**Product brief: knee continuous passive motion machine on a trolley**

**Who needs it**
- Physiotherapy wards and rehabilitation clinics, after knee surgery. The machine slowly bends and straightens a lying patient's knee.
- Specialist dealers sell it, set it up and repair it with ordinary hand tools.

**Patient and movement**
- Legs up to 13.5 kg; thigh 360 to 430 mm; knee to ankle 370 to 480 mm.
- Knee from -5° to 110°, with a full bend in 30 s or less at top speed.
- Push on the leg support along the bed: 390 N, with moments of 480 N. It reverses when the leg resists.
- Foot held anywhere from 35° toes down to 15° toes up.
- Left or right leg, changed over within a minute without tools.

**Size and handling**
- Base at most 1,100 mm long; 360 mm wide over everything.
- It treats on a bed or couch and travels on its trolley.
- Trolley: passes an 800 mm door, carries the machine 600 to 800 mm above the floor, and stays upright on a 10° slope.
- Machine and trolley together: 21 kg.

**Safety and environment**
- IEC 60601-1, class I, type B; 230 V, 65 W.
- Parts that hold the leg: 2.5 times safety on tensile strength at 390 N.
- The leg stays where it is when power fails.
- An emergency stop in the patient's hand.
- No finger reaches the drive.
- Wiped with disinfectant between patients.

**Making it**
- 200 a year.
- The maker is a small metalworking firm for rehabilitation equipment. It can look after at most six dies and moulds for this product.

# The design

**Where to push the leg**

The knee has to turn through 115° in 30 s with 13.5 kg of leg on the frame. My first thought is a gearmotor at the knee. To match what 390 N does at the straight knee it would need about 54 N m at 3.8°/s. That is 0.64 rpm, or a reduction of some 4,700:1 from a 3,000 rpm motor, and the lump would ride beside the patient's knee.

I put the motor in a flat base instead. A carriage runs along the base and pushes the calf frame through struts. The thigh frame is tied to the base near the patient's hip, so the three form a slider-crank.

The drawn setting has 435 mm from hip pivot to knee and 445 mm from knee to strut pivot. The carriage then stands 199 mm from the hip pivot at 110° and 831 mm at -5°, which is 632 mm of travel. I give it 645 mm between rubber buffers. Adding the 94 mm slider, two 3 mm buffers and two 22 mm bearing blocks gives 789 mm, so the body is 793 mm long.

The lever is not constant. At 110° it is 435 × 445 × sin 29° / 199 = 0.47 m, and at -5° it is 0.14 m. The same 390 N therefore means 183 N m at the bent knee and 54 N m at the straight one. The load reversal reads motor current, not knee moment, a weak spot that could injure a freshly operated knee. The board therefore lowers the reversing current as the knee bends, by the angle sensor in the hinge; how far has to be tested under a leg's weight.

**One hip link, on the outside**

Two hip links would load the frame evenly, but the inner one would run into the groin. I use one, on the outer side, with a socket on each side of the base. Slackening two knobs frees it, and two on the other side hold it there.

The price is that the near half of the load must cross the frame. The thigh bow is a 25 × 15 × 2.5 mm box tube because it is both bent and twisted; the calf bow is a 30 × 10 mm flat. The frame tubes are S355, 20 mm with a 3.8 mm wall, which leaves a 12.4 mm bore for 12 mm rods.

With the longest thigh near upright, the far tube sees 390 N × 0.322 m = 126 N m at its bow. Over 669 mm³ that is 188 MPa. The thigh rod sees 390 N × 0.225 m = 88 N m where it leaves the tube, or 517 MPa over 170 mm³; with the strut's vertical pull I estimate 565 MPa. Mild steel would yield, so the rod is 42CrMo4 tempered to a yield of 900 MPa.

The knee hinges are lapped balls of 7075 on 8 mm shoulder pins. A 38 mm acetal washer fills each lap and resists the moment that pries it open.

**A drive that holds without power**

The weight of a raised leg pushes back on the carriage. A toothed belt would need a brake or a self-locking gear. A Tr16x4 screw does not: 1 N m gives about 700 N at the nut, so its efficiency is 700 × 4 / (2π × 1,000) = 0.45. Below one half, a screw locks itself.

A 50 W motor at 3,000 rpm through an 8:1 worm turns the screw at 375 rpm, which is 25 mm/s. With the nut at its farthest, 701 mm from the fixed bearings, the screw's 11.5 mm root buckles at about 3.6 kN, against some 840 N at a peak torque of 1.2 N m. Two 6000 bearings at the motor end take thrust both ways; a third floats at the hip end.

The strut pivot lies 91 mm above the screw, so 390 N pitches the slider with 35 N m. Four acetal shoes, 116 mm apart, take this as about 305 N up at one end and down at the other. Their friction leaves an estimated 410 N of the 700, a thin margin. The runners that carry the shoes pass beside the bearing blocks, so they add nothing to the body's length.

The carriage's neck is 8 mm thick and rises through a slot in the top. Two rubber lips close the slot, and hard ledges below them leave 11 mm, less than a 12 mm test finger.

**Knowing the knee's angle**

Thigh length changes, so the carriage's position does not give the knee's angle. A potentiometer on the near hinge does. Comparators block the motor at -6° and 112° without the processor, and another drops the stop relay if the sensor's signal leaves its window. Pins in curved slots stop the hinges at -8° and 122°. After a fault the leg is freed by slackening the hip link's knobs, but a raised leg would drop. A helper must hold leg and frame before the knobs are slackened, and let both down by hand; a yellow label on each cover, beside the hip link's knob, says so.

The emergency stop sits in the handset, and its contact carries the relay's coil current. About 2 m of lead reaches the patient's hand. A coiled lead joins the knee to a screw-locked socket in the base. Inside, the 24 V leads cross in clips on the bulkhead, beyond the slider's stroke.

**Foot and slings**

The foot plate turns between two discs on rods that slide in the calf tubes. One M8 knob clamps the far disc over a phenolic friction disc; I estimate 9 N m of hold. Coated fabric slings come off by hand for cleaning, and the keys lie under a closed film.

**Five tools for 200 machines**

The long parts earn dies. One die makes the floor together with its guide tracks, one makes both covers, which are the same profile turned end for end, and one makes the rubber lip. The two console shells have compound shapes, so they are moulded in flame-retardant ABS with draft. That makes five tools.

Most of the rest comes from laser, press brake, lathe, mill and saw, with drilling jigs. The handset shells and key frame are sintered nylon, which needs no mould for their spring tongues. Gearmotor, screw and nut, supply, bearings, castors and knobs are bought.

**The trolley**

It is a welded frame of 30 mm aluminium tube, with a 40 × 30 mm column, 100 mm wheels and two arms 660 mm apart. In steel it would weigh 3.1 kg more. Half the machine, 83 N at 330 mm, bends the beam with 27 N m; over 1,548 mm³ that is 18 MPa, and a weld leaves 6061 a yield of about 100.

The machine stands on its rubber feet. Friction alone could let it slide off lengthwise, and the arms' end plates stop it only after 42 mm of sideways slip. Two 8 mm pins on the arm at the hip end therefore reach 8 mm into holes in the base's floor. They hold it lengthwise and sideways with 1 mm of play, and it lifts off them without a tool. Treatment is for bed or couch only, where two feet at the very hip end keep the bent leg from tipping the base.

**Assembly and service**

Screw, slider and blocks go together on the bench, slide into the floor and are pinned. Supply, board and motor follow, then the side covers, hip end and console. The carriage top is screwed to the neck, and the leg frame hangs on one axle. Each cover comes off sideways once the console is open and the cover's end screws and knob are out; the near one also needs its sensor lead unplugged from the board. Repair of the drive with ordinary hand tools isn't shown: its blocks' spring pins sit flush in blind holes, and a way to draw them has to be worked out.

**Check against the brief**

- Leg lengths: met. Thigh 355 to 473 mm (asked: 360 to 430), and shorter with the hip link turned end for end; knee to ankle 335 to 540 mm (370 to 480).
- Knee range: met for the brief's thighs, as even 435 mm takes only 632 of the 645 mm stroke. Above about 445 mm the stroke runs out, and the longest setting loses about 2° of bend.
- Full bend: met, 632 / 25 = 25 s of the 30 allowed.
- 13.5 kg leg, 390 N, 480 N and the reversal: to be tested. At a bent knee the lowered reversing current gives up part of both forces, and the buyer has to agree to that. The peak asks 1.2 N m of a 1 N m gearmotor for a moment: its maker must permit that, or a stronger one must go in.
- Foot angle: met, 42° down to 20° up (asked: 35° and 15°). Its hold is to be tested.
- Changeover: two knobs slackened, two tightened and no tools; the minute is to be tested.
- Base: met, 962 mm long (limit 1,100), and 321 mm wide over sensor housing and knobs (limit 360).
- Door and height: met. The trolley is 590 mm wide with its castors turned out, for a door of 800, and its arms are at 705 mm, within 600 to 800.
- 10° slope: to be tested. With the wheels turned in they stand 169 mm from the middle; with the centre of mass at about 730 mm it tips near 13°, and heavier leg parts will take a little off that. A machine that had slipped across to the end plates would tip near 10°, so the pins on the arm rule the slip out.
- Mass: missed. I estimate 16.9 kg and 4.1 kg, 21.0 kg in all, which leaves nothing for the stronger leg parts that the next point asks for; a 14 mm thigh rod alone adds 0.1 kg. Thick tubes and steel bows are part of the cause. Will the buyer accept what the stronger parts add?
- Safety of 2.5: missed. The frame tube comes to 2.5 in bending alone (470 / 188), with nothing left for the load along it. The thigh rod has about 1.9, the knee hubs' spigots about 1.7 when a hinge is on its stop, and I estimate 1.6 for the aluminium floor under the hip socket. The holes for the trolley's pins lie 7 mm past the socket's tail and can lower that, so the stronger floor must reach past them. The thigh rod must be 14 mm, for 1.9 × (14/12)³ = 3.0. Its larger tube, thicker spigots and a stronger floor under the hip socket have to be worked out, and add weight. The hip link also plugs in end for end, so the hip rod and the sockets' bores must go to 14 mm too. The model below has none of this yet, and each change holds up its release.
- Holding without power: the screw locks itself by the sum above, but the margin depends on friction; to be tested with it greased and run in.
- Stop in the hand: met, with about 2 m of lead for the 1.0 m from its socket to the hip pivot.
- Finger guard, steadiness on a couch, disinfectant and IEC 60601-1 as a whole: to be tested.
- Supply: to be tested. It gives 24 V × 2.7 A = 65 W; I estimate 2.5 A for the motor at 390 N, but about 3 A at the 480 N peak. It is therefore a type that is rated 65 W but gives 4 A, a third above my estimate, for a peak; the test must show that it does so for as long as the peak lasts. At the mains its losses come on top of the motor's 60 W, and the sum may pass the brief's 65 W; that draw has to be worked out, and the buyer asked for a higher rating if it does.
- Tools: met, five of at most six.

One more tight spot: the carriage's sides clear the covers by 3.6 mm, and a one-sided load may take an estimated 1.5 mm of that. The flange on its neck clears them by only 1.6 mm; its tilt and the covers' tolerances have to be worked out before release.

design.py (build123d, millimetres) builds the pieces and their assembly, and ends with product, the parts list, where each made piece names the folder of its shop programs. Its other words: bodies: what moves as one, the first standing still; joins: how the copies of a body hold; joints: a tree, each at 0 in the pose drawn; stops: copies that meet at the end of a range; loops: pins that close a linkage; couples: gears, screws, belts and cables; cables: drawn only; order: each copy with the way it comes from, and how far; show: about six seconds of the product at work; bends: pressed aside as the other moves; limbs: a latch, tab or flap that bends as part of its piece; carries: the load of its use; yearly: how many are made in a year; spec: the ratings, loads, sizes and flows of such a product; drives: what moves each axis; tools: tool points with their payload; unit: two parts of one bought reducer or screw. Part 1 of 4:

FILE: design.py
"""Knee continuous passive motion machine on its trolley.

A gearmotor turns a lead screw in the base. The screw moves a carriage, whose struts carry the calf frame;
with the thigh frame and the hip linkage they form a slider-crank that bends and straightens the knee.
"""
from functools import cache
from math import cos, degrees, hypot, pi, radians, sin, sqrt, tan

from build123d import *


X, Y, Z = Vector(1, 0, 0), Vector(0, 1, 0), Vector(0, 0, 1)
SIDES = (-1, 1)  # near, far
UP = (Align.CENTER, Align.CENTER, Align.MIN)
DOWN = (Align.CENTER, Align.CENTER, Align.MAX)

# ---------------------------------------------------------------- trolley
TUBE, TUBE_R, COLUMN_W = 30, 2, 40
TUBE_WALL, VENT_D = 1.5, 5
LEG_X, LEG_L, CASTOR_Y, CASTOR_HOLE = 350, 450, 207, 12.5
ARM_X, ARM_L, ARM_TOP = 330, 354, 705
LIP_H, LIP_T = 40, 3
CASTOR_H, WHEEL_D, WHEEL_W, TRAIL, FORK_HALF = 135, 100, 32, 38, 26
CASTORS = ((-1, -1, 80), (1, -1, -72), (-1, 1, -85), (1, 1, -30))  # corner, and the way the wheel trails
SLEEVE_D, SLEEVE_WALL, SLEEVE_L = 16, 1.5, TUBE - 2 * TUBE_WALL - 0.3  # keeps the castor's nut from crushing the leg
COLUMN_L = ARM_TOP - 2 * TUBE - CASTOR_H
ARM_PIN_D, ARM_PIN_H, ARM_PIN_FOOT, ARM_PIN_HOLE = 8, 13, (14, 2), 10  # they pass the base's floor and keep it from slipping off the arms
ARM_PINS = [(-ARM_X, s * 121) for s in SIDES]

# ---------------------------------------------------------------- base
FOOT_D, FOOT_H, FOOT_Y = 20, 5, 102
BASE_Z = ARM_TOP + FOOT_H
HIP_END, CONSOLE_END = -474, 319
HALF_W, BASE_H, SHOULDER_R, SEAM_Z, SLOT_HALF = 135, 88, 30, 13, 13
FLOOR_T, LIP_WALL, COVER_T, CAP_T = 3, 2.5, 2, 5
AXIS_Z = 22  # lead screw and hip sockets, over the underside
TRACK_IN, TRACK_OUT, TRACK_H, TRACK_T = 34, 44, 20.4, 3
TRACK_TOP = AXIS_Z + TRACK_H / 2 + TRACK_T
PORT_D, PORT_R = 3.3, 3.8  # screw ports for ST4.2 screws
TRAY_PORT, TOP_PORT, SIDE_PORT = (54, 8.5), (28, 80), (127, 60)
PORTS = [(s * y, z) for y, z in (TRAY_PORT, TOP_PORT, SIDE_PORT) for s in SIDES]
GROOVE_Y, GROOVE_W, GROOVE_DEEP = 45, 1.4, 0.5
SEAL_T, SEAL_R = 1, 5  # the lips curve down and meet, and the carriage's neck parts them as it passes
GUARD_HALF, GUARD_DROP = 5.5, 7  # a ledge under each lip keeps fingers from the drive
SOCKET_L, SOCKET_W, SOCKET_H, SOCKET_PITCH = 70, 25, 30, 52
SOCKET_TAIL_L, SOCKET_TAIL_T, SOCKET_TAIL_R = 60, 7, 4  # a thin tail spreads the hip rod's moment along the floor
SOCKET_SCREWS = (-SOCKET_PITCH / 2, SOCKET_PITCH / 2, SOCKET_PITCH / 2 + SOCKET_TAIL_L)
COLLAR_D, COLLAR_L, COLLAR_RIM, LEAD_IN = 22, 12, 2, 1.5
KNOB_X, SOCKET_X = HIP_END + 27, HIP_END + COLLAR_RIM + SOCKET_L / 2
LABEL_SIZE, LABEL_AT = (70, 30), (KNOB_X + 70, 36)
KNEE_JACK_Z, KNEE_JACK_D, KNEE_JACK_L, KNEE_PLUG_TURN = 50, 8, 7, 30  # screw-locked M8x1 connector to IEC 61076-2-104
CLINCH_D = 5.4  # for self-clinching nuts M4
END_FOOT = (HIP_END + 12, 80)  # on a couch these keep the machine from tipping when the bent knee stands beyond the base
TRAY_FEET = [(x, s * y) for x, y in ((-ARM_X, FOOT_Y), END_FOOT) for s in SIDES]
CONSOLE_FEET = [(ARM_X + 3, s * FOOT_Y) for s in SIDES]

# ---------------------------------------------------------------- leg frame
KNEE = Vector(-305, 0, 1118)
THIGH_RISE, CALF_DROP = 51, 12  # degrees from level, as the frame stands
# The tempered thigh rod reaches 565 MPa of its 900
FRAME_Y, FRAME_D, ROD_D = 110, 20, 12
FRAME_WALL = 3.8  # drawn to a bore in which the rods slide
BALL_R, NECK_D, NECK_END = 20, 20, 34
TUBE_SEAT, SPIGOT_D, SPIGOT_END, PIN_AT, PIN_D = 15, 14.95, 58, 46, 4
CALF_SEAM_AT, CALF_SEAM_W, CALF_SEAM_DEEP = 77, 1, 0.3
LAP_GAP, LAP_R, SEAT_Z, SENSOR_PCR = 1, 20.4, 11.5, 11.5
KNEE_BUSH_D, KNEE_BUSH_L, KNEE_FLANGE_D, KNEE_FLANGE_T, KNEE_RECESS = 10, 5.5, 15, 1, 16  # a flanged bush to ISO 3547 at each end of the bore
KNEE_WASHER_D = 38  # it fills the lap, and with the pin's head takes the 30 N m that pry the hinge open
KNEE_STOP = (-8, 122)  # a pin in a curved slot of each hinge stops the knee here at every leg length
KNEE_STOP_PCR, KNEE_STOP_PIN, KNEE_STOP_L, KNEE_STOP_SLOT, KNEE_STOP_DEEP = 13, 6, 14, 6.2, 4.5
DOWEL_FIT = 0.02  # holes for pressed dowels are reamed so much under size
THIGH_END, CALF_END, KNOB_IN = 240, 306, 15
BOSS_D, BOSS_TOP, KNOB_STUD = 12, 20, 20
THIGH_BOSS_TOP, THIGH_STUD = 15, 10  # short, so that the knobs under a short thigh clear the covers
THIGH_BOW_AT, THIGH_BOW_W, THIGH_BOW_R, THIGH_BOW_DEPTH, THIGH_BOW_TURN = 143, 25, 45, 50, 70  # radius and depth of its centre line, which clears the covers under a short thigh
THIGH_BOW_T, THIGH_BOW_WALL, THIGH_BOW_EDGE, THIGH_BOW_VENT, COPE_SHORT = 15, 2.5, 3, 3, 5  # a box section, as the bow is both bent and twisted
STRUT_AT, STRUT_LEAN, STRUT_L, STRUT_W = 250, 32, 259, 30
BOW_R, BOW_DEPTH = 100, 130
CALF_BOW_T, STRUT_T = 10, 8
YOKE_FLAT, YOKE_SLOPE, YOKE_R, YOKE_Y, EYE_R, EYE_D = 25, 22, 16, 101, 11, 13
CRANK_AT, CRANK_ANGLE, CRANK_L, CRANK_R = 418, 95, 88, 18
THIGH_TRAVEL, CALF_TRAVEL, HIP_TRAVEL = (-101, 39), (-105, 100), (0, 180)  # knee to ankle is 335 to 540
FORK_NECK, FORK_BORE, FORK_PIN, FORK_SLOT, FORK_ROOT = 46, 22, 37, 7.2, 11
HIP_BUSH_D, HIP_BUSH_L, HIP_FLANGE_D, HIP_FLANGE_T = 7, 3, 11, 0.5
HIP_PIN_D, HIP_ROD_L, TONGUE_T, TONGUE_NOSE, TONGUE_L = 6, 270, 6, 8, 22  # in a thigh tube this rod gives a thigh of 320 to 460
HOUSING_D, HOUSING_L, HOUSING_BORE, HOUSING_FLOOR, LID_T, LID_PCR = 46, 38, 30, 6, 2, 19
POT_PILOT_D = 14
LID_TURN, OUTLET_TURN, OUTLET_Z = 1, 124, 22  # degrees from the thigh tube
SLING_W, SLING_T, SLING_SLOPE, SLING_TAB, STUD_IN, STUD_GAP = 133, 2, 35, 20, 27, 3.5
THIGH_SLING_AT, CALF_SLING_AT, CALF_FLAP, CALF_EAR = 150, 240, 52, 31

THIGH = Pos(KNEE) * Rot(0, -THIGH_RISE, 0)  # the thigh runs along its -x
CALF = Pos(KNEE) * Rot(0, CALF_DROP, 0)
STRUT = CALF * Pos(STRUT_AT, 0, 0) * Rot(0, -STRUT_LEAN, 0)
PIVOT = (STRUT * Pos(0, 0, -STRUT_L)).position
CRANK = THIGH * Pos(-CRANK_AT, FRAME_Y, 0)
CRANK_WAY = Vector(cos(radians(CRANK_ANGLE)), 0, -sin(radians(CRANK_ANGLE)))
FORK = CRANK * Location(Plane(CRANK_WAY * CRANK_L, x_dir=-CRANK_WAY, z_dir=Y))
HIP = FORK.position

# ---------------------------------------------------------------- foot support
ANKLE_AT, SOLE_TILT, TILT_RANGE = 440, 48, (0, 62)
DISC_D, DISC_T, ROD_SEAT = 32, 16, 6
HEEL, TOE, SOLE_DROP, SOLE_HALF, WING_Y, PLATE_T, LINER_T = -40, 235, 55, 54, 78, 2.5, 3
SPACER_D, SPACER_PCR, FLARE_D, FLARE_Z = 32, 10, 40, (1, 10)
PIVOT_D, PIVOT_PLAY, PIVOT_PRESS, PIVOT_SEAT, PIVOT_L = 12, 0.1, 0.05, 4, 18  # each disc turns on a sleeve that is pressed into its spacer
PIVOT_BORE, PIVOT_MOUTH, DISC_MOUTH = 8.4, 11, 18.5  # the near screw (ISO 10642 M8) is tightened on the sleeve, and leaves its disc 0.25 of float
FRICTION_T, DISC_RELIEF_D, DISC_RELIEF = 1.5, 20, 0.3  # the discs are relieved, so that they rub only at their rims
TILT_STUD, TILT_WASHER, TILT_BEARING = 40, 2, 4  # 2 N m on the far knob, over a thrust bearing, hold 9 N m
STOP_PCR, STOP_PIN, STOP_PIN_L, STOP_SLOT, STOP_DEEP = 10.5, 5, 14, 6, 3  # tilt stop
SPACER_L = FRAME_Y - DISC_T / 2 - FRICTION_T - WING_Y
STOP_SUNK = STOP_PIN_L - FRICTION_T - STOP_DEEP + 0.5
WING = ((-26, -27), (-18, 14), (1, 23), (45, 9), (145, -13), (205, -27))  # along the sole, over the pivot
LINER_SIDE = ((-56, -22), (-52, 25), (15, 22), (62, 34), (106, 31), (148, -1), (205, -24))
BAND_BACK, BAND_R, BAND_Z, BAND_LAP = -60, 16, (-42, 20), 28
SOLE_TAPE_X, RIVET_X, RIVET_D = (-32, 170), -24, 3
STRAP_W, TAIL_W, HOOK_L, FOLD_R = 38, 25, 50, 2  # both straps lie folded at the far wall
ANKLE_FOLD, ANKLE_LEAN, ANKLE_HANG = (-58, -176), 4, 163  # 335 long: over the ankle, through the ring and back on itself
INSTEP_AT, INSTEP_RISE, INSTEP_LAYER = (-25, 30), 16, 118  # 370 long: over the instep and round to the hook tape under the sole
UPRIGHT = 90 - SOLE_TILT  # the tilt at which the sole stands square to the calf
ANKLE = (CALF * Pos(ANKLE_AT, 0, 0)).position
SOLE = CALF * Pos(ANKLE_AT, 0, 0) * Rot(0, -SOLE_TILT, 0)
STOP_TURN = -SOLE_TILT - TILT_RANGE[1] / 2  # the stop pin's line, from the sole

# ---------------------------------------------------------------- carriage and drive
STROKE, OVERTRAVEL, HIP_SET = (-428, 217), 6.5, 88  # with the hip rod drawn out by HIP_SET, the knee stands at 110 and -5 degrees OVERTRAVEL before the buffers
KNEE_RANGE, HIP_RANGE = (KNEE_STOP[0], 111), (10, 93)  # from buffer to buffer; the hip's angle is the thigh tube's
HOOD_HALF, HOOD_R, HOOD_T, CHEEK_Y, SIDE_T, SIDE_EDGE = 53, 23, 2, 91, 4, 1.5
CHASSIS_T, CHASSIS_DROP, AXLE_D, AXLE_CAP_T = 4, 16, 10, 2.5
SIDE_R, SIDE_SCREWS = HOOD_R + 0.3, ((-53, 12), (53, 12), (27, -9))
HOOD_WRAP, SIDE_DROP = 150, 21  # hood and sides end so far round and under the axle, clear of the covers when the leg rolls the carriage
AXLE_HALF = YOKE_Y + STRUT_T + 0.3
SLIDER_L, SLIDER_HALF, SLIDER_Z = 94, 32, (6, 46)
RUNNER_L, RUNNER_IN, RUNNER_R = 144, 24, 6  # the runners carry the shoes, and pass beside the bearing blocks
NECK_T, PROW_L, PROW_T, FLANGE_W, FLANGE_T = 8, 12, 2, 48, 7
NECK_SCREWS, NECK_PINS = [(x, s * 17) for s in SIDES for x in (-36, 0, 36)], [(s * 20, 0) for s in SIDES]
NECK_TOP = PIVOT.Z - BASE_Z - CHASSIS_DROP
SHOE_X, SHOE_L, SHOE_T, SHOE_H, SHOE_PIN, SHOE_PIN_L = 58, 28, 10.8, 20, 6, 18
SHOE_PINS = [s * 7 for s in SIDES]  # along a shoe
SHIM_T = 1  # chosen from 0.5 to 1.5 for each tray, to leave the shoes 0.4 of play across
NUT_L, NUT_AF, NUT_PLAY, NUT_FLOAT, TUNNEL_W, MAGNET_AT = 24, 27, 0.2, 0.7, 20, (0, 40)
SCREW_D, LEAD, JOURNAL_D, SHAFT_D = 16, 4, 10, 8  # Tr16x4 to DIN 103, root 11.5; journals k5
BEARING_D, BEARING_W = 26, 8  # 6000
SEAT_DEPTH = 2 * BEARING_W + 0.2
BLOCK_L, BLOCK_W, BLOCK_TOP, BLOCK_HOLE = 22, 44, 48, 21.5
BLOCK_SCREWS, BLOCK_PINS = ([(a * s * 5, s * 16.5) for s in SIDES] for a in SIDES)  # from the middle of a block's foot
LOCATING_L = 12  # spring pins in the blocks and the neck
BUFFER_D, BUFFER_H, BUFFER_Z = 14, 3, 18.5
RETAINER_T, RETAINER_HOLES = 2, [(s * 17.5, z) for s in SIDES for z in (0, 18)]
FIXED_X = PIVOT.X + STROKE[1] + SLIDER_L / 2 + BUFFER_H
IDLER_X = PIVOT.X + STROKE[0] - SLIDER_L / 2 - BUFFER_H
FIXED_SEAT, IDLER_SEAT = FIXED_X + BLOCK_L - 2 * BEARING_W, IDLER_X - 10
COUPLING_X, COUPLING_D, COUPLING_L, HUB_L = 326, 25, 30, 10
MOTOR_X, MOTOR_PCR, WORM_RISE, GEARBOX_L, MOTOR_D, MOTOR_Y = 362, 17, 21, 34, 48, (-112, -32)
BULKHEAD_T, BRACKET_T, BRACKET_HALF, MOUNT_H, MOUNT_STUD = 2, 2.5, 28, 8, 10
MOUNTS = [(s * 57, z) for s in SIDES for z in (23, 47)]
CABLE_WAY, CABLE_WAY_D = (92, 48), 20
MOTOR_HOLES = [(MOTOR_PCR * cos(radians(a)), MOTOR_PCR * sin(radians(a))) for a in (90, 210, 330)]

# ---------------------------------------------------------------- console and electrics
CONSOLE_L, CONSOLE_HALF, CONSOLE_R, CONSOLE_SLOPE, SHELL_T = 159, 115, 5, 2, 2.5
PARTING_Z, BACK_X, BACK_LEAN, BROW_H, DRAFT, TUB_LEAN = 25, 103, 5, 29.5, 1, 2.2
LEDGE_X, LEDGE_OUT, LEDGE_T = (6, 100), (0.5, 3.5), 2.5
KEYPAD_X, KEYPAD_HALF, KEYPAD_T, KEYPAD_IN = (40, 151), 105, 2, 5
KEYPAD_SCREWS = [(x, s * (KEYPAD_HALF - KEYPAD_IN)) for x in (KEYPAD_X[0] + KEYPAD_IN, KEYPAD_X[1] - KEYPAD_IN) for s in SIDES]
KEYS = [(73 + 20 * i, y) for y in (73, 40) for i in range(4)] + [(133, 7 - 30 * i) for i in range(4)]
# A key sinks 0.35 with 2.8 to 3.6 N: 1.6 for the switch, 0.5 to 0.9 for the tongue, and 0.7 to 1.1 for the film
KEY_GAP, KEY_TRAVEL, KEY_RELIEF = 0.1, 0.25, 0.3  # over the switch, of the switch, and of a tongue under the glued face
FILM_T, SPACER_TAPE_T = 0.15, 0.4  # the keys lie flush under a closed film; it is held only by a tape, thicker than their stroke
KEY_WINDOW, HANDSET_WINDOW, WINDOW_R = (18, 26), (26, 29), 3  # in the tape, where the film is free: round each key, and round both keys of the handset
KEY_SIZE, DISPLAY_AT, DISPLAY_WINDOW = (12, 16), (90, -50), (22, 52)
PANEL_X, PANEL_HALF, PANEL_DROP, KEY_FRAME_T = (52, 143), 94, 8.5, 1.8
PANEL_POSTS = [(x, y) for x in (58, 123) for y in (-68, -8, 56.5)]
PANEL_HEADER, DISPLAY_PINS = (100, 20), (90, -24)
SWITCH_H, BOARD_T, KEY_TONGUE, HANDSET_TONGUE = 5.1, 1.6, 15, 22  # tongues from key to root
TOP_SCREWS, BROW_SCREWS = [(14, s * 80) for s in SIDES], [(125, s * 104) for s in SIDES]
INLET_AT, INLET_CUT, INLET_PITCH, JACK_AT, JACK_D = (70, 26), (48, 28), 58, (-98, 35), 12
BOARD_AT, BOARD_SIZE, BOARD_Z = (235, -94), (130, 66), 12
BOARD_HOLES = [(a * (BOARD_SIZE[0] / 2 - 5), b * (BOARD_SIZE[1] / 2 - 5)) for a in SIDES for b in SIDES]
SOUND_HOLES = [(x, y) for x in (156, 163) for y in (-99, -106, -113)]  # in the floor, beside the beeper
SUPPLY_AT, SUPPLY_SIZE, EARTH_AT = (215, 94), (109, 52, 33), (295, 112)
SUPPLY_HOLES = [(a * 50, b * 18) for a in SIDES for b in SIDES]
EARTH_PAD_D, EARTH_PAD_Z = 16, FLOOR_T - 0.3  # spot-faced and masked for coating on both sides, so that the stud and the lower washer's teeth sit in bare metal
TOOTHED_T, LUG_T = 0.5, 0.8
LUG_Z = EARTH_PAD_Z + TOOTHED_T
REED_REACH = 8  # the magnet trips a limit switch so far before its middle, half way through the overtravel
LIMIT_X, LIMIT_Y, LIMIT_PITCH = [PIVOT.X + end + s * (REED_REACH - OVERTRAVEL / 2) for s, end in zip(SIDES, STROKE)], -40.5, 16
CLIPS = [(x, -75) for x in (-300, -100, 100)]
BULKHEAD_CLIPS = [(-s * 40, 62) for s in SIDES]  # they hold the 24 V leads over the drive, beyond the slider's stroke
HANDSET_L, HANDSET_W, HANDSET_T, HANDSET_WALL, OVERLAY_T = 100, (35, 42), 22, 2, 0.5
HANDSET_AT, HANDSET_TURN, HANDSET_KEYS = (443, -130, 575), -63, [(62, s * 8) for s in SIDES]
HANDSET_LIP = 1.5
HANDSET_LOOPS = 10  # in the hank: 2 m of lead bring the emergency stop to the patient's hand
HANDSET_PADS = {"J1": (30, 9), "SW3": (74, 9)}
HANDSET_POSTS, HANDSET_BOARD_X, HANDSET_BOARD_Z, BOOT_D, STOP_D = (22, 75), (16, 80), 3, 8, 12

BASE = Pos(0, 0, BASE_Z)
CONSOLE = Pos(CONSOLE_END, 0, BASE_Z)
KEYPAD = CONSOLE * Pos(0, 0, BASE_H) * Rot(0, CONSOLE_SLOPE, 0)
BACK = CONSOLE * Location(Plane((BACK_X, 0, 0), x_dir=Y, z_dir=(cos(radians(BACK_LEAN)), 0, -sin(radians(BACK_LEAN)))))
HANDSET = Location(Plane(HANDSET_AT, x_dir=-Z, z_dir=(cos(radians(HANDSET_TURN)), sin(radians(HANDSET_TURN)), 0)))
PITCHES = {3: 0.5, 4: 0.7, 5: 0.8, 6: 1, 8: 1.25}


# ================================================================ modelling aids
def facing(at, way, x=None):
    """A place whose z points along way."""
    return Location(Plane(Vector(at), x_dir=x, z_dir=way))


def polar(r, angle):
    return r * cos(radians(angle)), r * sin(radians(angle))


def hole(at, along, d, depth, **more):
    return dict(at=tuple(Vector(at)), along=tuple(Vector(along)), d=d, depth=depth, **more)


def tapped(at, along, size, thread, through=False):
    """A metric coarse thread of that length, with its core hole."""
    p = PITCHES[size]
    run = thread + 2.5 * p if through else thread
    return hole(at, along, round(size - p + 0.01, 1), round(run + 2 * p, 1), tap=size, tap_depth=run)


def dowel_hole(at, along, d, depth):
    return hole(at, along, d - 0.2, depth, ream=d - DOWEL_FIT)


def drill(holes):
    """Cuts holes in the part that is being built."""
    for h in holes:
        r, depth = h["d"] / 2, h["depth"]
        wide, length = h.get("tap", h.get("ream", h["d"])) / 2, h.get("tap_depth", depth)
        mouth = h.get("countersink", 0) / 2
        top = [(0, 0), (mouth, 0), (wide, wide - mouth)] if mouth else [(0, 0), (wide, 0)]
        step = [(wide, -length)] if wide > r and length < depth else []
        rim = [(r, -length)] if step else [(wide, -depth)] if wide > r else []
        outline = Wire.make_polygon([(u, 0, v) for u, v in (*top, *step, *rim, (r, -depth), (0, -depth - 0.6 * r))])
        add(Solid.revolve(Face(outline), 360, Axis.Z).moved(facing(h["at"], -Vector(h["along"]))), mode=Mode.SUBTRACT)


def turned(*profile):
    """A solid of revolution about z through (radius, z) corners."""
    with BuildPart() as part:
        with BuildSketch(Plane.XZ):
            Polygon(*profile, align=None)
        revolve(axis=Axis.Z)
    return part.part


def ring(bore, outside, length):
    return turned((bore / 2, 0), (outside / 2, 0), (outside / 2, length), (bore / 2, length))


def slab(sketch, thickness):
    with BuildPart() as part:
        extrude(sketch, thickness, dir=Z)
    return part.part


def develop(t, *run):
    """Lays out a strip from its middle: straights, and bends as (angle, inside radius).
    Gives each bend's start, allowance, angle, radius and k, and the length to the strip's end."""
    bends, y = [], 0
    for step in run:
        if isinstance(step, tuple):
            angle, r = step
            k = 0.38 if r <= t else 0.43 if r <= 3 * t else 0.5
            bends.append((y, radians(abs(angle)) * (r + k * t), angle, r, k))
            y += bends[-1][1]
        else:
            y += step
    return bends, y


def past(bend):
    """Where the flat after a bend begins."""
    return bend[0] + bend[1]


def fold(flat, t, bends, other=None):
    """Folds a flat pattern along x. The bends lie on both sides of y = 0, unless the -y side has other ones."""
    face, pieces = flat.faces()[0], []
    for turn, own in ((Location(), bends), (Rot(0, 0, 180), other or bends)):
        half, place, y = face.moved(turn), turn, 0
        for start, width, angle, r, _ in (*own, (2000, 0, 0, 0, 0)):
            band = half.intersect(Face.make_rect(4000, start - y).moved(Pos(0, (start + y) / 2)))
            pieces += [Solid.extrude(f, Z * t).moved(place) for f in (band.faces() if band else ())]
            centre = Vector(0, start, t + r if angle > 0 else -r)
            steps = sorted({start, start + width, *(round(v.Y, 4) for v in half.vertices() if start + 0.01 < v.Y < start + width - 0.01)})
            for a, b in zip(steps, steps[1:]):
                for line in half.intersect(Edge.make_line((-2000, (a + b) / 2), (2000, (a + b) / 2))).edges():
                    x0, x1 = sorted(v.X for v in line.vertices())
                    cut = Face(Wire.make_polygon([(x0, start, 0), (x1, start, 0), (x1, start, t), (x0, start, t)]))
                    axis = Axis(centre, X if angle > 0 else -X)
                    pieces.append(Solid.revolve(cut.rotate(axis, abs(angle) * (a - start) / width), abs(angle) * (b - a) / width, axis).moved(place))
            place, y = place * Pos(centre) * Rot(angle, 0, 0) * Pos(-centre) * Pos(0, -width, 0), start + width
    with BuildPart() as part:
        add(pieces[0].fuse(*pieces[1:], tol=1e-4).clean())
    return part.part


def both_sides(*half):
    """An outline that is symmetric about y = 0, from its +y half."""
    return [*half, *((x, -y) for x, y in reversed(half))]


def round_off(sketch, corners, radius):
    """Fillets the named corners of the sketch that is being built."""
    fillet([v for v in sketch.vertices() if any(hypot(v.X - x, v.Y - y) < 0.01 for x, y in corners)], radius)


# ================================================================ trolley
LEG_HOLES = [hole((s * CASTOR_Y, 0, TUBE / 2), -Z, CASTOR_HOLE, TUBE + 1) for s in SIDES]
CROSS_VENT = [hole((0, 0, -TUBE / 2), Z, VENT_D, TUBE + 1)]
SIDE_VENT = [hole((0, TUBE / 2, 0), -Y, VENT_D, 4)]
UNDER_VENT = [hole((0, 0, -TUBE / 2), Z, VENT_D, 4)]
CROSSBAR_L, BEAM_L = 2 * LEG_X - TUBE, 2 * ARM_X - TUBE


def box_tube(length, width=TUBE, holes=()):
    with BuildPart() as part:
        with BuildSketch(Plane.YZ):
            RectangleRounded(width, TUBE, TUBE_R)
            RectangleRounded(width - 2 * TUBE_WALL, TUBE - 2 * TUBE_WALL, TUBE_R - TUBE_WALL, mode=Mode.SUBTRACT)
        extrude(amount=length / 2, both=True)
        drill(holes)
    return part.part


def make_trolley_leg():
    return box_tube(LEG_L, holes=LEG_HOLES)


def make_trolley_crossbar():
    return box_tube(CROSSBAR_L, holes=CROSS_VENT)


def make_trolley_column():
    return box_tube(COLUMN_L, COLUMN_W)


def make_trolley_beam():
    return box_tube(BEAM_L, holes=UNDER_VENT)


def make_trolley_arm():
    return box_tube(ARM_L, holes=SIDE_VENT)


def arm_lip_flat():
    with BuildSketch() as flat:
        RectangleRounded(TUBE, LIP_H, TUBE_R, align=(Align.CENTER, Align.MIN))
    return flat.sketch


def make_arm_lip():
    return slab(arm_lip_flat(), LIP_T)


def make_arm_pin():
    r, (foot_d, foot_t) = ARM_PIN_D / 2, ARM_PIN_FOOT
    return turned((0, 0), (foot_d / 2, 0), (foot_d / 2, foot_t), (r, foot_t), (r, ARM_PIN_H - 1), (r - 1, ARM_PIN_H), (0, ARM_PIN_H))


def make_castor_sleeve():
    return ring(SLEEVE_D - 2 * SLEEVE_WALL, SLEEVE_D, SLEEVE_L)


def make_castor_stem():
    top = CASTOR_H
    return turned((0, top - 22), (10, top - 22), (10, top - 19.1), (6, top - 19.1), (6, top - 11), (27, top - 11), (27, top - 7),
                  (24, top - 2), (17, top), (6, top), (6, top + 43), (5, top + 44), (0, top + 44))


def make_castor_fork():
    axle, crown = WHEEL_D / 2, CASTOR_H - 11.1
    with BuildPart() as part:
        with BuildSketch(Plane.XZ):
            with BuildLine():
                Polyline((TRAIL - 11, axle - 7), (-29, crown - 26), (-29, crown - 6), (30, crown - 6), (52, crown - 11), (52, crown - 18), (45, crown - 30), (TRAIL + 13, axle))
                RadiusArc((TRAIL + 13, axle), (TRAIL - 11, axle - 7), 13)
            make_face()
        extrude(amount=FORK_HALF + 1, both=True)
        with BuildSketch(Plane.XY.offset(axle - 20)):
            with Locations((30, 0)):
                SlotCenterToCenter(64, 2 * FORK_HALF)
        extrude(amount=CASTOR_H, mode=Mode.INTERSECT)
        with BuildSketch(Plane.XY.offset(crown - 14)):
            with Locations((30, 0)):
                SlotCenterToCenter(64, 2 * FORK_HALF - 6)
        extrude(amount=-CASTOR_H, mode=Mode.SUBTRACT)
        add(turned((11, crown - 15), (26, crown - 15), (30, crown - 11), (30, crown - 4), (27, crown), (6.1, crown), (6.1, crown - 7.9), (11, crown - 7.9)))
        with Locations((0, 0, crown - 7.9)):
            Cylinder(11, 10, align=DOWN, mode=Mode.SUBTRACT)
        with Locations(Plane.XZ * Pos(TRAIL, axle)):
            Cylinder(4, 2 * FORK_HALF)
        for s in SIDES:
            with BuildSketch(Plane(facing((TRAIL, s * FORK_HALF, axle), Y * s))):
                RegularPolygon(7.5, 6)
            extrude(amount=5)
    return part.part


def make_castor_wheel():
    r, w = WHEEL_D / 2, WHEEL_W / 2
    half = ((4.05, FORK_HALF - 3.1), (12, FORK_HALF - 3.1), (16, w - 1), (r - 18, w - 3), (r - 17, w - 6), (r - 14, w - 6), (r - 13, w), (r, w))
    with BuildPart() as part:
        with BuildSketch(Plane.XZ) as section:
            Polygon(*reversed(both_sides(*half)), align=None)
            round_off(section, ((r, w), (r, -w)), 12)
        revolve(axis=Axis.Z)
    return part.part


# ================================================================ base
BLOCK_X = (IDLER_X - BLOCK_L / 2, FIXED_X + BLOCK_L / 2)
TRAY_SCREWS = [*((x + u, y) for x in BLOCK_X for u, y in BLOCK_SCREWS), *((SOCKET_X + u, s * FRAME_Y) for s in SIDES for u in SOCKET_SCREWS)]
TRAY_PINS = [(x + u, y) for x in BLOCK_X for u, y in BLOCK_PINS]
TRAY_HOLES = [
    *(hole((x, y, 0), Z, 5.5, 4) for x, y in TRAY_SCREWS),
    *(hole((x, y, 0), Z, PIN_D, 4) for x, y in TRAY_PINS),
    *(hole((BOARD_AT[0] + x, BOARD_AT[1] + y, 0), Z, 4.2, 4) for x, y in BOARD_HOLES),
    *(hole((SUPPLY_AT[0] + x, SUPPLY_AT[1] + y, 0), Z, 3.4, 4) for x, y in SUPPLY_HOLES),
    *(hole((x, y, 0), Z, 3.4, 4) for x, y in SOUND_HOLES),
    hole((*EARTH_AT, 0), Z, 4, 4),
    *(hole((x, y, 0), Z, CLINCH_D, 4) for x, y in TRAY_FEET),
    *(hole((x, y, 0), Z, ARM_PIN_HOLE, 4) for x, y in ARM_PINS),
    *(tapped((x + a * LIMIT_PITCH / 2, LIMIT_Y, TRACK_TOP), -Z, 3, TRACK_T, True) for x in LIMIT_X for a in SIDES),
]
COVER_HOLES = {
    -1: [hole((KNOB_X, -HALF_W, AXIS_Z), Y, 8, 3), hole((KNOB_X, -HALF_W, KNEE_JACK_Z), Y, KNEE_JACK_D + 0.2, 3)],
    1: [hole((KNOB_X, HALF_W, AXIS_Z), -Y, 8, 3)],
}


def screw_port(at, opening, stem):
    """Adds an open screw port to the section that is being built, on a stem from the wall behind it."""
    with Locations(Pos(*at) * Rot(0, 0, opening)):
        Circle(PORT_R)
        Rectangle(stem, 2.6, align=(Align.MAX, Align.CENTER))
        Circle(PORT_D / 2, mode=Mode.SUBTRACT)
        Rectangle(PORT_R + 1, PORT_D / 2, align=(Align.MIN, Align.CENTER), mode=Mode.SUBTRACT)


def tray_section():
    low, high, web = AXIS_Z - TRACK_H / 2, AXIS_Z + TRACK_H / 2, TRACK_OUT + TRACK_T
    lip = HALF_W - COVER_T - 0.3  # it stands behind the cover, which comes off sideways under the carriage
    with BuildSketch() as section:
        Polygon((0, 0), (HALF_W, 0), (HALF_W, SEAM_Z - 0.7), (HALF_W - 0.7, SEAM_Z), (lip, SEAM_Z), (lip, SEAM_Z + 4), (lip - LIP_WALL, SEAM_Z + 4),
                (lip - LIP_WALL, FLOOR_T), (web, FLOOR_T), (web, TRACK_TOP), (TRACK_IN, TRACK_TOP), (TRACK_IN, high), (TRACK_OUT, high), (TRACK_OUT, low), (TRACK_IN, low),
                (TRACK_IN, low - TRACK_T), (TRACK_OUT, low - TRACK_T), (TRACK_OUT, FLOOR_T), (0, FLOOR_T), align=None)
        round_off(section, [(HALF_W, 0)], 4)
        round_off(section, [(lip - LIP_WALL, FLOOR_T), (web, FLOOR_T), (TRACK_OUT, FLOOR_T), (web, TRACK_TOP)], 1)
        screw_port(TRAY_PORT, 90, TRAY_PORT[1] - 1)
        mirror(about=Plane.YZ)
    return section.sketch


def cover_section(side):
    inner, roof = HALF_W - COVER_T, BASE_H - COVER_T
    with BuildSketch() as section:
        groove = [(GROOVE_Y + GROOVE_W / 2, BASE_H), (GROOVE_Y, BASE_H - GROOVE_DEEP), (GROOVE_Y - GROOVE_W / 2, BASE_H)]
        guard = [(SLOT_HALF, roof - 2), (GUARD_HALF, roof - 2 - GUARD_DROP), (GUARD_HALF, roof - 4.5 - GUARD_DROP), (SLOT_HALF + 0.5, roof - 4)]
        Polygon((HALF_W - 0.7, SEAM_Z), (HALF_W, SEAM_Z + 0.7), (HALF_W, BASE_H), *groove, (SLOT_HALF, BASE_H), (SLOT_HALF, roof), (SLOT_HALF + 5, roof),
                (SLOT_HALF + 5, roof - 2), *guard, (SLOT_HALF + 7, roof - 4), (SLOT_HALF + 7, roof), (inner, roof), (inner, SEAM_Z), align=None)
        round_off(section, [(HALF_W, BASE_H)], SHOULDER_R)
        round_off(section, [(inner, roof)], SHOULDER_R - COVER_T)
        screw_port(TOP_PORT, -90, BASE_H - 1 - TOP_PORT[1])
        screw_port(SIDE_PORT, 180, HALF_W - 1 - SIDE_PORT[0])
        if side < 0:
            mirror(about=Plane.YZ, mode=Mode.REPLACE)
    return section.sketch


def slot_lip_section():
    roof, top = BASE_H - COVER_T, BASE_H - 0.3
    tip, under = top - SEAL_R - 1, top - SEAL_T
    with BuildSketch() as section:
        Polygon((0, tip), (SEAL_T, tip), (SEAL_T, under), (SLOT_HALF - 2, under), (SLOT_HALF, roof - 2), (SLOT_HALF + 4.5, roof - 2), (SLOT_HALF + 4.5, roof),
                (SLOT_HALF, roof), (SLOT_HALF, top), (0, top), align=None)
        round_off(section, [(0, top)], SEAL_R)
        round_off(section, [(SEAL_T, under)], SEAL_R - SEAL_T)
    return section.sketch


def extrusion(section, holes=()):
    with BuildPart() as part:
        with BuildSketch(Plane.YZ.offset(HIP_END)):
            add(section)
        extrude(amount=CONSOLE_END - HIP_END, dir=X)
        drill(holes)
    return part.part


def make_tray():
    with BuildPart() as part:
        add(extrusion(tray_section(), TRAY_HOLES))
        with Locations((*EARTH_AT, EARTH_PAD_Z)):
            Cylinder(EARTH_PAD_D / 2, FLOOR_T, align=UP, mode=Mode.SUBTRACT)
    return part.part


def make_near_cover():
    return extrusion(cover_section(-1), COVER_HOLES[-1])


def make_far_cover():
    return extrusion(cover_section(1), COVER_HOLES[1])


def knob_label_flat():  # it says to hold leg and frame before the knobs are slackened
    with BuildSketch() as flat:
        RectangleRounded(*LABEL_SIZE, 3)
    return flat.sketch


def make_knob_label():
    return slab(knob_label_flat(), FILM_T)


def make_slot_lip():
    return extrusion(slot_lip_section())


def hip_cap_flat():
    with BuildSketch() as flat:
        Rectangle(2 * HALF_W, BASE_H, align=(Align.CENTER, Align.MIN))
        round_off(flat, [(s * HALF_W, BASE_H) for s in SIDES], SHOULDER_R)
        round_off(flat, [(s * HALF_W, 0) for s in SIDES], 4)
        with Locations(*PORTS):
            Circle(2.5, mode=Mode.SUBTRACT)
        with Locations(*[(s * FRAME_Y, AXIS_Z) for s in SIDES]):
            Circle(COLLAR_D / 2 + 0.2, mode=Mode.SUBTRACT)
    return flat.sketch


def make_hip_cap():
    return slab(hip_cap_flat(), CAP_T)


SOCKET_HOLES = [
    hole((-SOCKET_L / 2, 0, AXIS_Z - FLOOR_T), X, ROD_D + 0.2, SOCKET_L + 1, countersink=ROD_D + 1.5),
    *(tapped((KNOB_X - SOCKET_X, s * SOCKET_W / 2, AXIS_Z - FLOOR_T), -Y * s, 6, 7, True) for s in SIDES),  # for either side of the base
    *(tapped((u, 0, 0), Z, 5, 8.5) for u in SOCKET_SCREWS[:-1]),
    tapped((SOCKET_SCREWS[-1], 0, 0), Z, 5, SOCKET_TAIL_T, True),
]


def make_hip_socket():
    with BuildPart() as part:
        with BuildSketch(Plane.XZ) as side:
            Rectangle(SOCKET_L, SOCKET_H, align=(Align.CENTER, Align.MIN))
            with Locations((SOCKET_L / 2, 0)):
                Rectangle(SOCKET_TAIL_L, SOCKET_TAIL_T, align=Align.MIN)
            round_off(side, [(SOCKET_L / 2, SOCKET_TAIL_T)], SOCKET_TAIL_R)
        extrude(amount=SOCKET_W / 2, both=True)
        drill(SOCKET_HOLES)
    return part.part


COLLAR = ((6.25, 0), (12.5, 0), (12.5, COLLAR_RIM), (COLLAR_D / 2, COLLAR_RIM), (COLLAR_D / 2, COLLAR_L - 1.5), (COLLAR_D / 2 - 1.5, COLLAR_L),
          (6.25 + LEAD_IN, COLLAR_L), (6.25, COLLAR_L - LEAD_IN))


def make_socket_collar():
    return turned(*COLLAR)


def make_rubber_foot():
    return turned((2.2, 0), (FOOT_D / 2, 0), (FOOT_D / 2 - 1, FOOT_H), (4.5, FOOT_H), (4.5, 2), (2.2, 2))


# ================================================================ drive
SLIDER_HOLES = [
    *(dowel_hole((a * SHOE_X + u, s * SLIDER_HALF, AXIS_Z), -Y * s, SHOE_PIN, SLIDER_HALF - RUNNER_IN + 2) for a in SIDES for s in SIDES for u in SHOE_PINS),
    *(tapped((x, y, NECK_TOP), -Z, 4, FLANGE_T, True) for x, y in NECK_SCREWS),
    *(hole((x, y, NECK_TOP), -Z, PIN_D, LOCATING_L - CHASSIS_T + 1) for x, y in NECK_PINS),
    hole((MAGNET_AT[0], -SLIDER_HALF, MAGNET_AT[1]), Y, 6.1, 3),
]
POCKET_TOP, TUNNEL_TOP = AXIS_Z + NUT_AF / 2 + NUT_FLOAT, AXIS_Z + TUNNEL_W / 2
NECK_SIDE = ((SLIDER_L / 2, PROW_T / 2), (SLIDER_L / 2 - PROW_L, NECK_T / 2), (PROW_L - SLIDER_L / 2, NECK_T / 2), (-SLIDER_L / 2, PROW_T / 2))


def make_slider():
    with BuildPart() as part:
        with BuildSketch(Plane.XY.offset(SLIDER_Z[0])):
            Rectangle(RUNNER_L, 2 * SLIDER_HALF)
            with GridLocations(2 * SLIDER_L, 0, 2, 1):
                RectangleRounded(SLIDER_L, 2 * RUNNER_IN, RUNNER_R, mode=Mode.SUBTRACT)
        extrude(amount=SLIDER_Z[1] - SLIDER_Z[0])
        with BuildSketch(Plane.XY.offset(SLIDER_Z[1])):
            Polygon(*both_sides(*NECK_SIDE), align=None)  # pointed, to part the lips
        extrude(amount=NECK_TOP - SLIDER_Z[1])
        with Locations((0, 0, NECK_TOP)):
            Box(SLIDER_L, FLANGE_W, FLANGE_T, align=DOWN)
        Box(SLIDER_L, TUNNEL_W, TUNNEL_TOP, align=UP, mode=Mode.SUBTRACT)
        Box(NUT_L + NUT_PLAY, 2 * SLIDER_HALF, POCKET_TOP, align=UP, mode=Mode.SUBTRACT)  # the nut floats across
        drill(SLIDER_HOLES)
    return part.part


SHOE_CHAMFER = 1.5
SHOE_HOLES = [hole((u, 0, SHOE_T), -Z, SHOE_PIN + 0.1, SHOE_T + 1) for u in SHOE_PINS]


def make_guide_shoe():
    with BuildPart() as part:
        with BuildSketch() as outline:
            Rectangle(SHOE_L, SHOE_H)
            chamfer(outline.vertices(), SHOE_CHAMFER)
        extrude(amount=SHOE_T)
        drill(SHOE_HOLES)
    return part.part


BLOCK_HOLES = [
    *(tapped((y, z, BLOCK_L), -Z, 4, 8) for y, z in RETAINER_HOLES),
    *(tapped((y, FLOOR_T - AXIS_Z, BLOCK_L / 2 + u), Y, 5, 8.5) for u, y in BLOCK_SCREWS),
    *(hole((y, FLOOR_T - AXIS_Z, BLOCK_L / 2 + u), Y, PIN_D, LOCATING_L - FLOOR_T + 1) for u, y in BLOCK_PINS),
]


def make_bearing_block():
    with BuildPart() as part:
        with Locations((0, FLOOR_T - AXIS_Z, 0)):
            Box(BLOCK_W, BLOCK_TOP - FLOOR_T, BLOCK_L, align=(Align.CENTER, Align.MIN, Align.MIN))
        with Locations((0, 0, BLOCK_L)):
            CounterBoreHole(BLOCK_HOLE / 2, BEARING_D / 2, SEAT_DEPTH)  # seat for two 6000 bearings, 26 H7
        chamfer(part.edges().filter_by(GeomType.CIRCLE).sort_by(Axis.Z)[-1], 0.4)
        drill(BLOCK_HOLES)
    return part.part


def make_buffer():
    return turned((0, 0), (BUFFER_D / 2, 0), (BUFFER_D / 2 - 1.1, -BUFFER_H), (0, -BUFFER_H))


def retainer_flat():
    with BuildSketch() as flat:
        with Locations((0, 3.5)):
            RectangleRounded(BLOCK_W, 42, 4)
        Circle(BLOCK_HOLE / 2 + 0.25, mode=Mode.SUBTRACT)
        with Locations(*RETAINER_HOLES):
            Circle(2.25, mode=Mode.SUBTRACT)
    return flat.sketch


def make_bearing_retainer():
    return slab(retainer_flat(), RETAINER_T)


def make_lead_screw():  # its trapezoidal thread is drawn plain
    r, j, s, end = SCREW_D / 2, JOURNAL_D / 2, SHAFT_D / 2, COUPLING_X + HUB_L
    tail = IDLER_SEAT - BEARING_W - 1
    with BuildPart() as part:
        add(turned((0, tail), (j - 0.5, tail), (j, tail + 0.5), (j, IDLER_SEAT), (r, IDLER_SEAT), (r, FIXED_SEAT), (j, FIXED_SEAT),
                   (j, COUPLING_X - 1), (s, COUPLING_X - 1), (s, end - 0.5), (s - 0.5, end), (0, end)))
        with Locations((0, s + 0.5, COUPLING_X)):
            Box(SHAFT_D, 2, HUB_L, align=UP, mode=Mode.SUBTRACT)  # flat for the set screw
    return part.part


def make_drive_nut():
    with BuildPart() as part:
        Box(NUT_AF, NUT_AF, NUT_L)
        Cylinder(SCREW_D / 2 + 0.05, NUT_L, mode=Mode.SUBTRACT)
    return part.part


def make_bearing_inner():
    return ring(JOURNAL_D, 15.1, BEARING_W)


def make_bearing_outer():
    r, w = BEARING_D / 2, BEARING_W
    return turned((7.6, 0.3), (10.5, 0.3), (10.5, 0), (r, 0), (r, w), (10.5, w), (10.5, w - 0.3), (7.6, w - 0.3))


def make_coupling_hub():
    with BuildPart() as part:
        add(ring(SHAFT_D, COUPLING_D, HUB_L))
        with BuildSketch(Plane.XY.offset(HUB_L)):
            Circle(COUPLING_D / 2)
            Circle(6, mode=Mode.SUBTRACT)
            Rectangle(6, COUPLING_D + 2, rotation=45, mode=Mode.INTERSECT)
        extrude(amount=COUPLING_L - 2 * HUB_L - 1)
        with Locations(facing((0, 1, HUB_L / 2), Y, Z)):
            Cylinder(2, COUPLING_D, align=UP, mode=Mode.SUBTRACT)
    return part.part


def make_coupling_spider():
    with BuildPart() as part:
        with BuildSketch():
            Circle(COUPLING_D / 2 - 0.3)
            for turn in (45, -45):
                Rectangle(6, COUPLING_D, rotation=turn, mode=Mode.SUBTRACT)
            Circle(6)
        extrude(amount=COUPLING_L - 2 * HUB_L)
    return part.part


def make_gearmotor():
    with BuildPart() as part:
        with BuildSketch():
            with Locations((0, 10)):
                RectangleRounded(-2 * MOTOR_Y[1] - 4, 54, 12)
        extrude(amount=GEARBOX_L)
        Cylinder(8, BRACKET_T, align=DOWN)
        with Locations(facing((MOTOR_Y[1], WORM_RISE, GEARBOX_L / 2), -X)):
            Cylinder(MOTOR_D / 2, MOTOR_Y[1] - MOTOR_Y[0] - 3, align=UP)
            Cylinder(8, MOTOR_Y[1] - MOTOR_Y[0], align=UP)
            Cylinder(15, 12, align=DOWN)
        with Locations((0, 0, 20)):
            Cylinder(SHAFT_D / 2 + 0.03, 30, align=DOWN, mode=Mode.SUBTRACT)
        with Locations(*MOTOR_HOLES):
            Cylinder(2, 9, align=UP, mode=Mode.SUBTRACT)
    return part.part


def make_gearmotor_shaft():
    reach = MOTOR_X - (COUPLING_X + COUPLING_L - HUB_L)
    with BuildPart() as part:
        with Locations((0, 0, -reach)):
            Cylinder(SHAFT_D / 2, reach + 19.9, align=UP)
        with Locations((0, SHAFT_D / 2 + 0.5, -reach)):
            Box(SHAFT_D, 2, HUB_L, align=UP, mode=Mode.SUBTRACT)
    return part.part


BRACKET_DEPTH = MOTOR_X - CONSOLE_END - BULKHEAD_T - MOUNT_H
BRACKET_BENDS, BRACKET_HALF_L = develop(BRACKET_T, BRACKET_HALF - BRACKET_T, (90, BRACKET_T), BRACKET_DEPTH - 4 * BRACKET_T, (-90, BRACKET_T), 33)
BRACKET_HOLES = [(z - AXIS_Z, y / abs(y) * (past(BRACKET_BENDS[1]) - BRACKET_HALF - 2 * BRACKET_T) + y) for y, z in MOUNTS]  # on the flat


def motor_bracket_flat():
    foot = past(BRACKET_BENDS[1]) + 3
    corners = both_sides((-16, foot), (-8, foot + 8), (-8, BRACKET_HALF_L), (34, BRACKET_HALF_L))
    with BuildSketch() as flat:
        Polygon(*reversed(corners), align=None)
        round_off(flat, corners[2:6], 4)
        Circle(8.1, mode=Mode.SUBTRACT)
        with Locations(*[(v, u) for u, v in MOTOR_HOLES], *BRACKET_HOLES):
            Circle(2.25, mode=Mode.SUBTRACT)
    return flat.sketch


def make_motor_bracket():
    return fold(motor_bracket_flat(), BRACKET_T, BRACKET_BENDS)


def make_motor_mount():
    return turned((2, 0), (7.5, 0), (7.5, MOUNT_H), (2, MOUNT_H), (2, MOUNT_H + MOUNT_STUD), (0, MOUNT_H + MOUNT_STUD), (0, -MOUNT_STUD), (2, -MOUNT_STUD))


BULKHEAD_MID, TAB_L, TAB_W = BASE_H / 2, 20, 24
ROOF_Z = BASE_H - SHELL_T / cos(radians(CONSOLE_SLOPE))
TOP_TURN = 90 + CONSOLE_SLOPE
BULKHEAD_TOP, BULKHEAD_UP = develop(BULKHEAD_T, ROOF_Z - 2 * BULKHEAD_T * tan(radians(TOP_TURN / 2)) - BULKHEAD_MID, (TOP_TURN, BULKHEAD_T), TAB_L)
BULKHEAD_LOW, BULKHEAD_DOWN = develop(BULKHEAD_T, BULKHEAD_MID - SHELL_T - 2 * BULKHEAD_T, (90, BULKHEAD_T), TAB_L)
BULKHEAD = CONSOLE * facing((0, 0, BULKHEAD_MID), X, Y)
BULKHEAD_HOLES = [
    *(hole((y, SHELL_T - BULKHEAD_MID, x - CONSOLE_END), Y, CLINCH_D, BULKHEAD_T + 1) for x, y in CONSOLE_FEET),
    *(hole((BULKHEAD.inverse() * KEYPAD * Pos(x, y, -SHELL_T)).position, (0, -cos(radians(CONSOLE_SLOPE)), -sin(radians(CONSOLE_SLOPE))), CLINCH_D, BULKHEAD_T + 1)
      for x, y in TOP_SCREWS),
]


def bulkhead_flat():
    half, low, high = HALF_W - 4, 3.5 - BULKHEAD_MID, BASE_H - 3.5 - BULKHEAD_MID
    with BuildSketch() as flat:
        with Locations((0, low)):
            Rectangle(2 * half, high - low, align=(Align.CENTER, Align.MIN))
        round_off(flat, [(s * half, high) for s in SIDES], SHOULDER_R - 3)
        round_off(flat, [(s * half, low) for s in SIDES], 3)
        for y, bend, end, way in ((TOP_SCREWS[1][1], BULKHEAD_TOP[0], BULKHEAD_UP, 0), (FOOT_Y, BULKHEAD_LOW[0], BULKHEAD_DOWN, 180)):
            with Locations(*[Rot(0, 0, way) * Pos(s * y, bend[0] - 2) for s in SIDES]):
                Rectangle(TAB_W + 6, 20, align=(Align.CENTER, Align.MIN), mode=Mode.SUBTRACT)  # bend reliefs
                Rectangle(TAB_W, end - bend[0] + 2, align=(Align.CENTER, Align.MIN))
        with Locations((0, low)):
            RectangleRounded(BLOCK_W + 8, 2 * BLOCK_TOP, 6, mode=Mode.SUBTRACT)
        with Locations(*[(y, z - BULKHEAD_MID) for y, z in PORTS + MOUNTS]):
            Circle(2.3, mode=Mode.SUBTRACT)
        with Locations(*[(s * CABLE_WAY[0], CABLE_WAY[1] - BULKHEAD_MID) for s in SIDES]):
            Circle(CABLE_WAY_D / 2, mode=Mode.SUBTRACT)
    return flat.sketch

def make_bulkhead():
    with BuildSketch() as tabs:  # only the four tabs are bent
        Rectangle(2 * HALF_W, BULKHEAD_MID)
        for y, align in ((TOP_SCREWS[1][1], Align.MIN), (FOOT_Y, Align.MAX)):
            with GridLocations(2 * y, 0, 2, 1):
                Rectangle(TAB_W, BASE_H, align=(Align.CENTER, align))
    flat = bulkhead_flat()
    with BuildPart() as part:
        add(fold(flat & tabs.sketch, BULKHEAD_T, BULKHEAD_TOP, BULKHEAD_LOW))
        extrude(flat - tabs.sketch, BULKHEAD_T, dir=Z)
        drill(BULKHEAD_HOLES)
    return part.part


# ================================================================ carriage
CHASSIS_BENDS, _ = develop(CHASSIS_T, CHEEK_Y - 2 * CHASSIS_T, (90, CHASSIS_T), 0)
CHEEK_MID = past(CHASSIS_BENDS[0]) + CHASSIS_DROP - 2 * CHASSIS_T
CHASSIS_HOLES = [
    *(tapped((-s * x, s * CHEEK_Y, CHASSIS_DROP + z), -Y * s, 4, CHASSIS_T + 1.5, True) for s in SIDES for x, z in SIDE_SCREWS),
    *(hole((x, y, 0), Z, PIN_D, CHASSIS_T + 1) for x, y in NECK_PINS),
    *(hole((0, s * CHEEK_Y, CHASSIS_DROP), -Y * s, AXLE_D + 0.1, CHASSIS_T + 1) for s in SIDES),
]


def chassis_flat():
    r = HOOD_R - HOOD_T - 0.1
    with BuildSketch() as flat:
        with Locations(*[(0, s * CHEEK_MID) for s in SIDES]):
            SlotCenterToCenter(2 * HOOD_HALF, 2 * r)
        Rectangle(400, 2 * (past(CHASSIS_BENDS[0]) + 1), mode=Mode.SUBTRACT)
        Rectangle(SLIDER_L, 2 * CHEEK_MID)
        with Locations(*NECK_SCREWS):
            Circle(2.25, mode=Mode.SUBTRACT)
    return flat.sketch


def make_carriage_chassis():
    with BuildPart() as part:
        add(fold(chassis_flat(), CHASSIS_T, CHASSIS_BENDS))
        drill(CHASSIS_HOLES)
    return part.part


HOOD_BENDS, HOOD_HALF_L = develop(HOOD_T, HOOD_HALF, (HOOD_WRAP, HOOD_R - HOOD_T), 2)


def hood_flat():
    with BuildSketch() as flat:
        Rectangle(2 * CHEEK_Y, 2 * HOOD_HALF_L)
    return flat.sketch


def make_carriage_hood():
    return fold(hood_flat(), HOOD_T, HOOD_BENDS)


def carriage_side_flat():
    with BuildSketch() as flat:
        SlotCenterToCenter(2 * HOOD_HALF, 2 * SIDE_R)
        with Locations((0, -SIDE_DROP)):
            Rectangle(4 * HOOD_HALF, SIDE_R, align=(Align.CENTER, Align.MAX), mode=Mode.SUBTRACT)
        Circle(AXLE_D / 2 + 0.25, mode=Mode.SUBTRACT)
        with Locations(*SIDE_SCREWS):
            Circle(2.3, mode=Mode.SUBTRACT)
    return flat.sketch


def make_carriage_side():
    with BuildPart() as part:
        extrude(carriage_side_flat(), SIDE_T, dir=Z)
        fillet(part.faces().sort_by(Axis.Z)[-1].outer_wire().edges(), SIDE_EDGE)
    return part.part


AXLE_HOLES = [tapped((0, 0, s * AXLE_HALF), -Z * s, 5, 9.5) for s in SIDES]


def make_strut_axle():
    with BuildPart() as part:
        Cylinder(AXLE_D / 2, 2 * AXLE_HALF)
        chamfer(part.edges().filter_by(GeomType.CIRCLE), 0.5)
        drill(AXLE_HOLES)
    return part.part


BUSH_FLANGE = YOKE_Y - CHEEK_Y - SIDE_T - 0.3
STRUT_BUSH = ((5.1, 0), (8, 0), (8, BUSH_FLANGE), (EYE_D / 2 + 0.04, BUSH_FLANGE), (EYE_D / 2 + 0.04, BUSH_FLANGE + STRUT_T - 0.5),
              (EYE_D / 2 - 0.3, BUSH_FLANGE + STRUT_T), (5.1, BUSH_FLANGE + STRUT_T))
AXLE_CAP = ((2.65, 0), (9, 0), (9, AXLE_CAP_T - 1), (8, AXLE_CAP_T), (2.65, AXLE_CAP_T))


def make_strut_bush():
    return turned(*STRUT_BUSH)


def make_axle_cap():
    return turned(*AXLE_CAP)


# ================================================================ thigh and calf frames
TUBE_HOLES = [hole((NECK_END, 0, 0), X, TUBE_SEAT - 0.2, SPIGOT_END - NECK_END + 3, ream=TUBE_SEAT), hole((PIN_AT, FRAME_D / 2, 0), -Y, PIN_D, FRAME_D + 1)]


def knob_holes(end):
    """Tapped through boss and wall together."""
    return [tapped((end - KNOB_IN, 0, FRAME_D / 2), -Z, 6, FRAME_WALL + 0.5, True)]


def frame_tube(end):
    with BuildPart() as part:
        with BuildSketch(Plane.YZ.offset(NECK_END)):
            Circle(FRAME_D / 2)
            Circle(FRAME_D / 2 - FRAME_WALL, mode=Mode.SUBTRACT)
        extrude(amount=end - NECK_END)
        drill(TUBE_HOLES + knob_holes(end))
    return part.part


def make_thigh_tube():
    return frame_tube(THIGH_END)


def make_calf_tube():
    with BuildPart() as part:
        add(frame_tube(CALF_END))
        with Locations(facing((CALF_SEAM_AT, 0, 0), X)):
            add(ring(FRAME_D - 2 * CALF_SEAM_DEEP, FRAME_D + 1, CALF_SEAM_W), mode=Mode.SUBTRACT)
    return part.part


BOSS_FOOT = 7.5


def boss_holes(top):
    return [tapped((0, 0, top), -Z, 6, top - FRAME_D / 2 + 0.5, True)]


def saddled_boss(top):
    with BuildPart() as part:
        with Locations((0, 0, BOSS_FOOT)):
            Cylinder(BOSS_D / 2, top - BOSS_FOOT, align=UP)
        Cylinder(FRAME_D / 2, 2 * BOSS_D, rotation=(0, 90, 0), mode=Mode.SUBTRACT)
        drill(boss_holes(top))
    return part.part


def make_clamp_boss():
    return saddled_boss(BOSS_TOP)


def make_thigh_boss():
    return saddled_boss(THIGH_BOSS_TOP)


BOW_HALF = FRAME_Y + FRAME_D / 2
CALF_BOW_BENDS, CALF_BOW_HALF_L = develop(CALF_BOW_T, BOW_HALF - BOW_R, (90, BOW_R), BOW_DEPTH - BOW_R + 6)


THIGH_BOW_LEG = THIGH_BOW_DEPTH / sin(radians(THIGH_BOW_TURN))
THIGH_BOW_PATH = [Vector(0, s * FRAME_Y, 0) - Vector(0, *polar(run, 90 - s * (90 - THIGH_BOW_TURN)))
                  for s, run in ((-1, COPE_SHORT), (-1, THIGH_BOW_LEG), (1, THIGH_BOW_LEG), (1, COPE_SHORT))]
THIGH_BOW_HOLES = [
    *(hole((-THIGH_BOW_W / 2, s * FRAME_Y, 0), X, FRAME_D, THIGH_BOW_W + 1) for s in SIDES),  # the ends are coped to the tubes
    hole((0, 0, -THIGH_BOW_DEPTH - THIGH_BOW_T / 2), Z, THIGH_BOW_VENT, THIGH_BOW_WALL + 1),
]
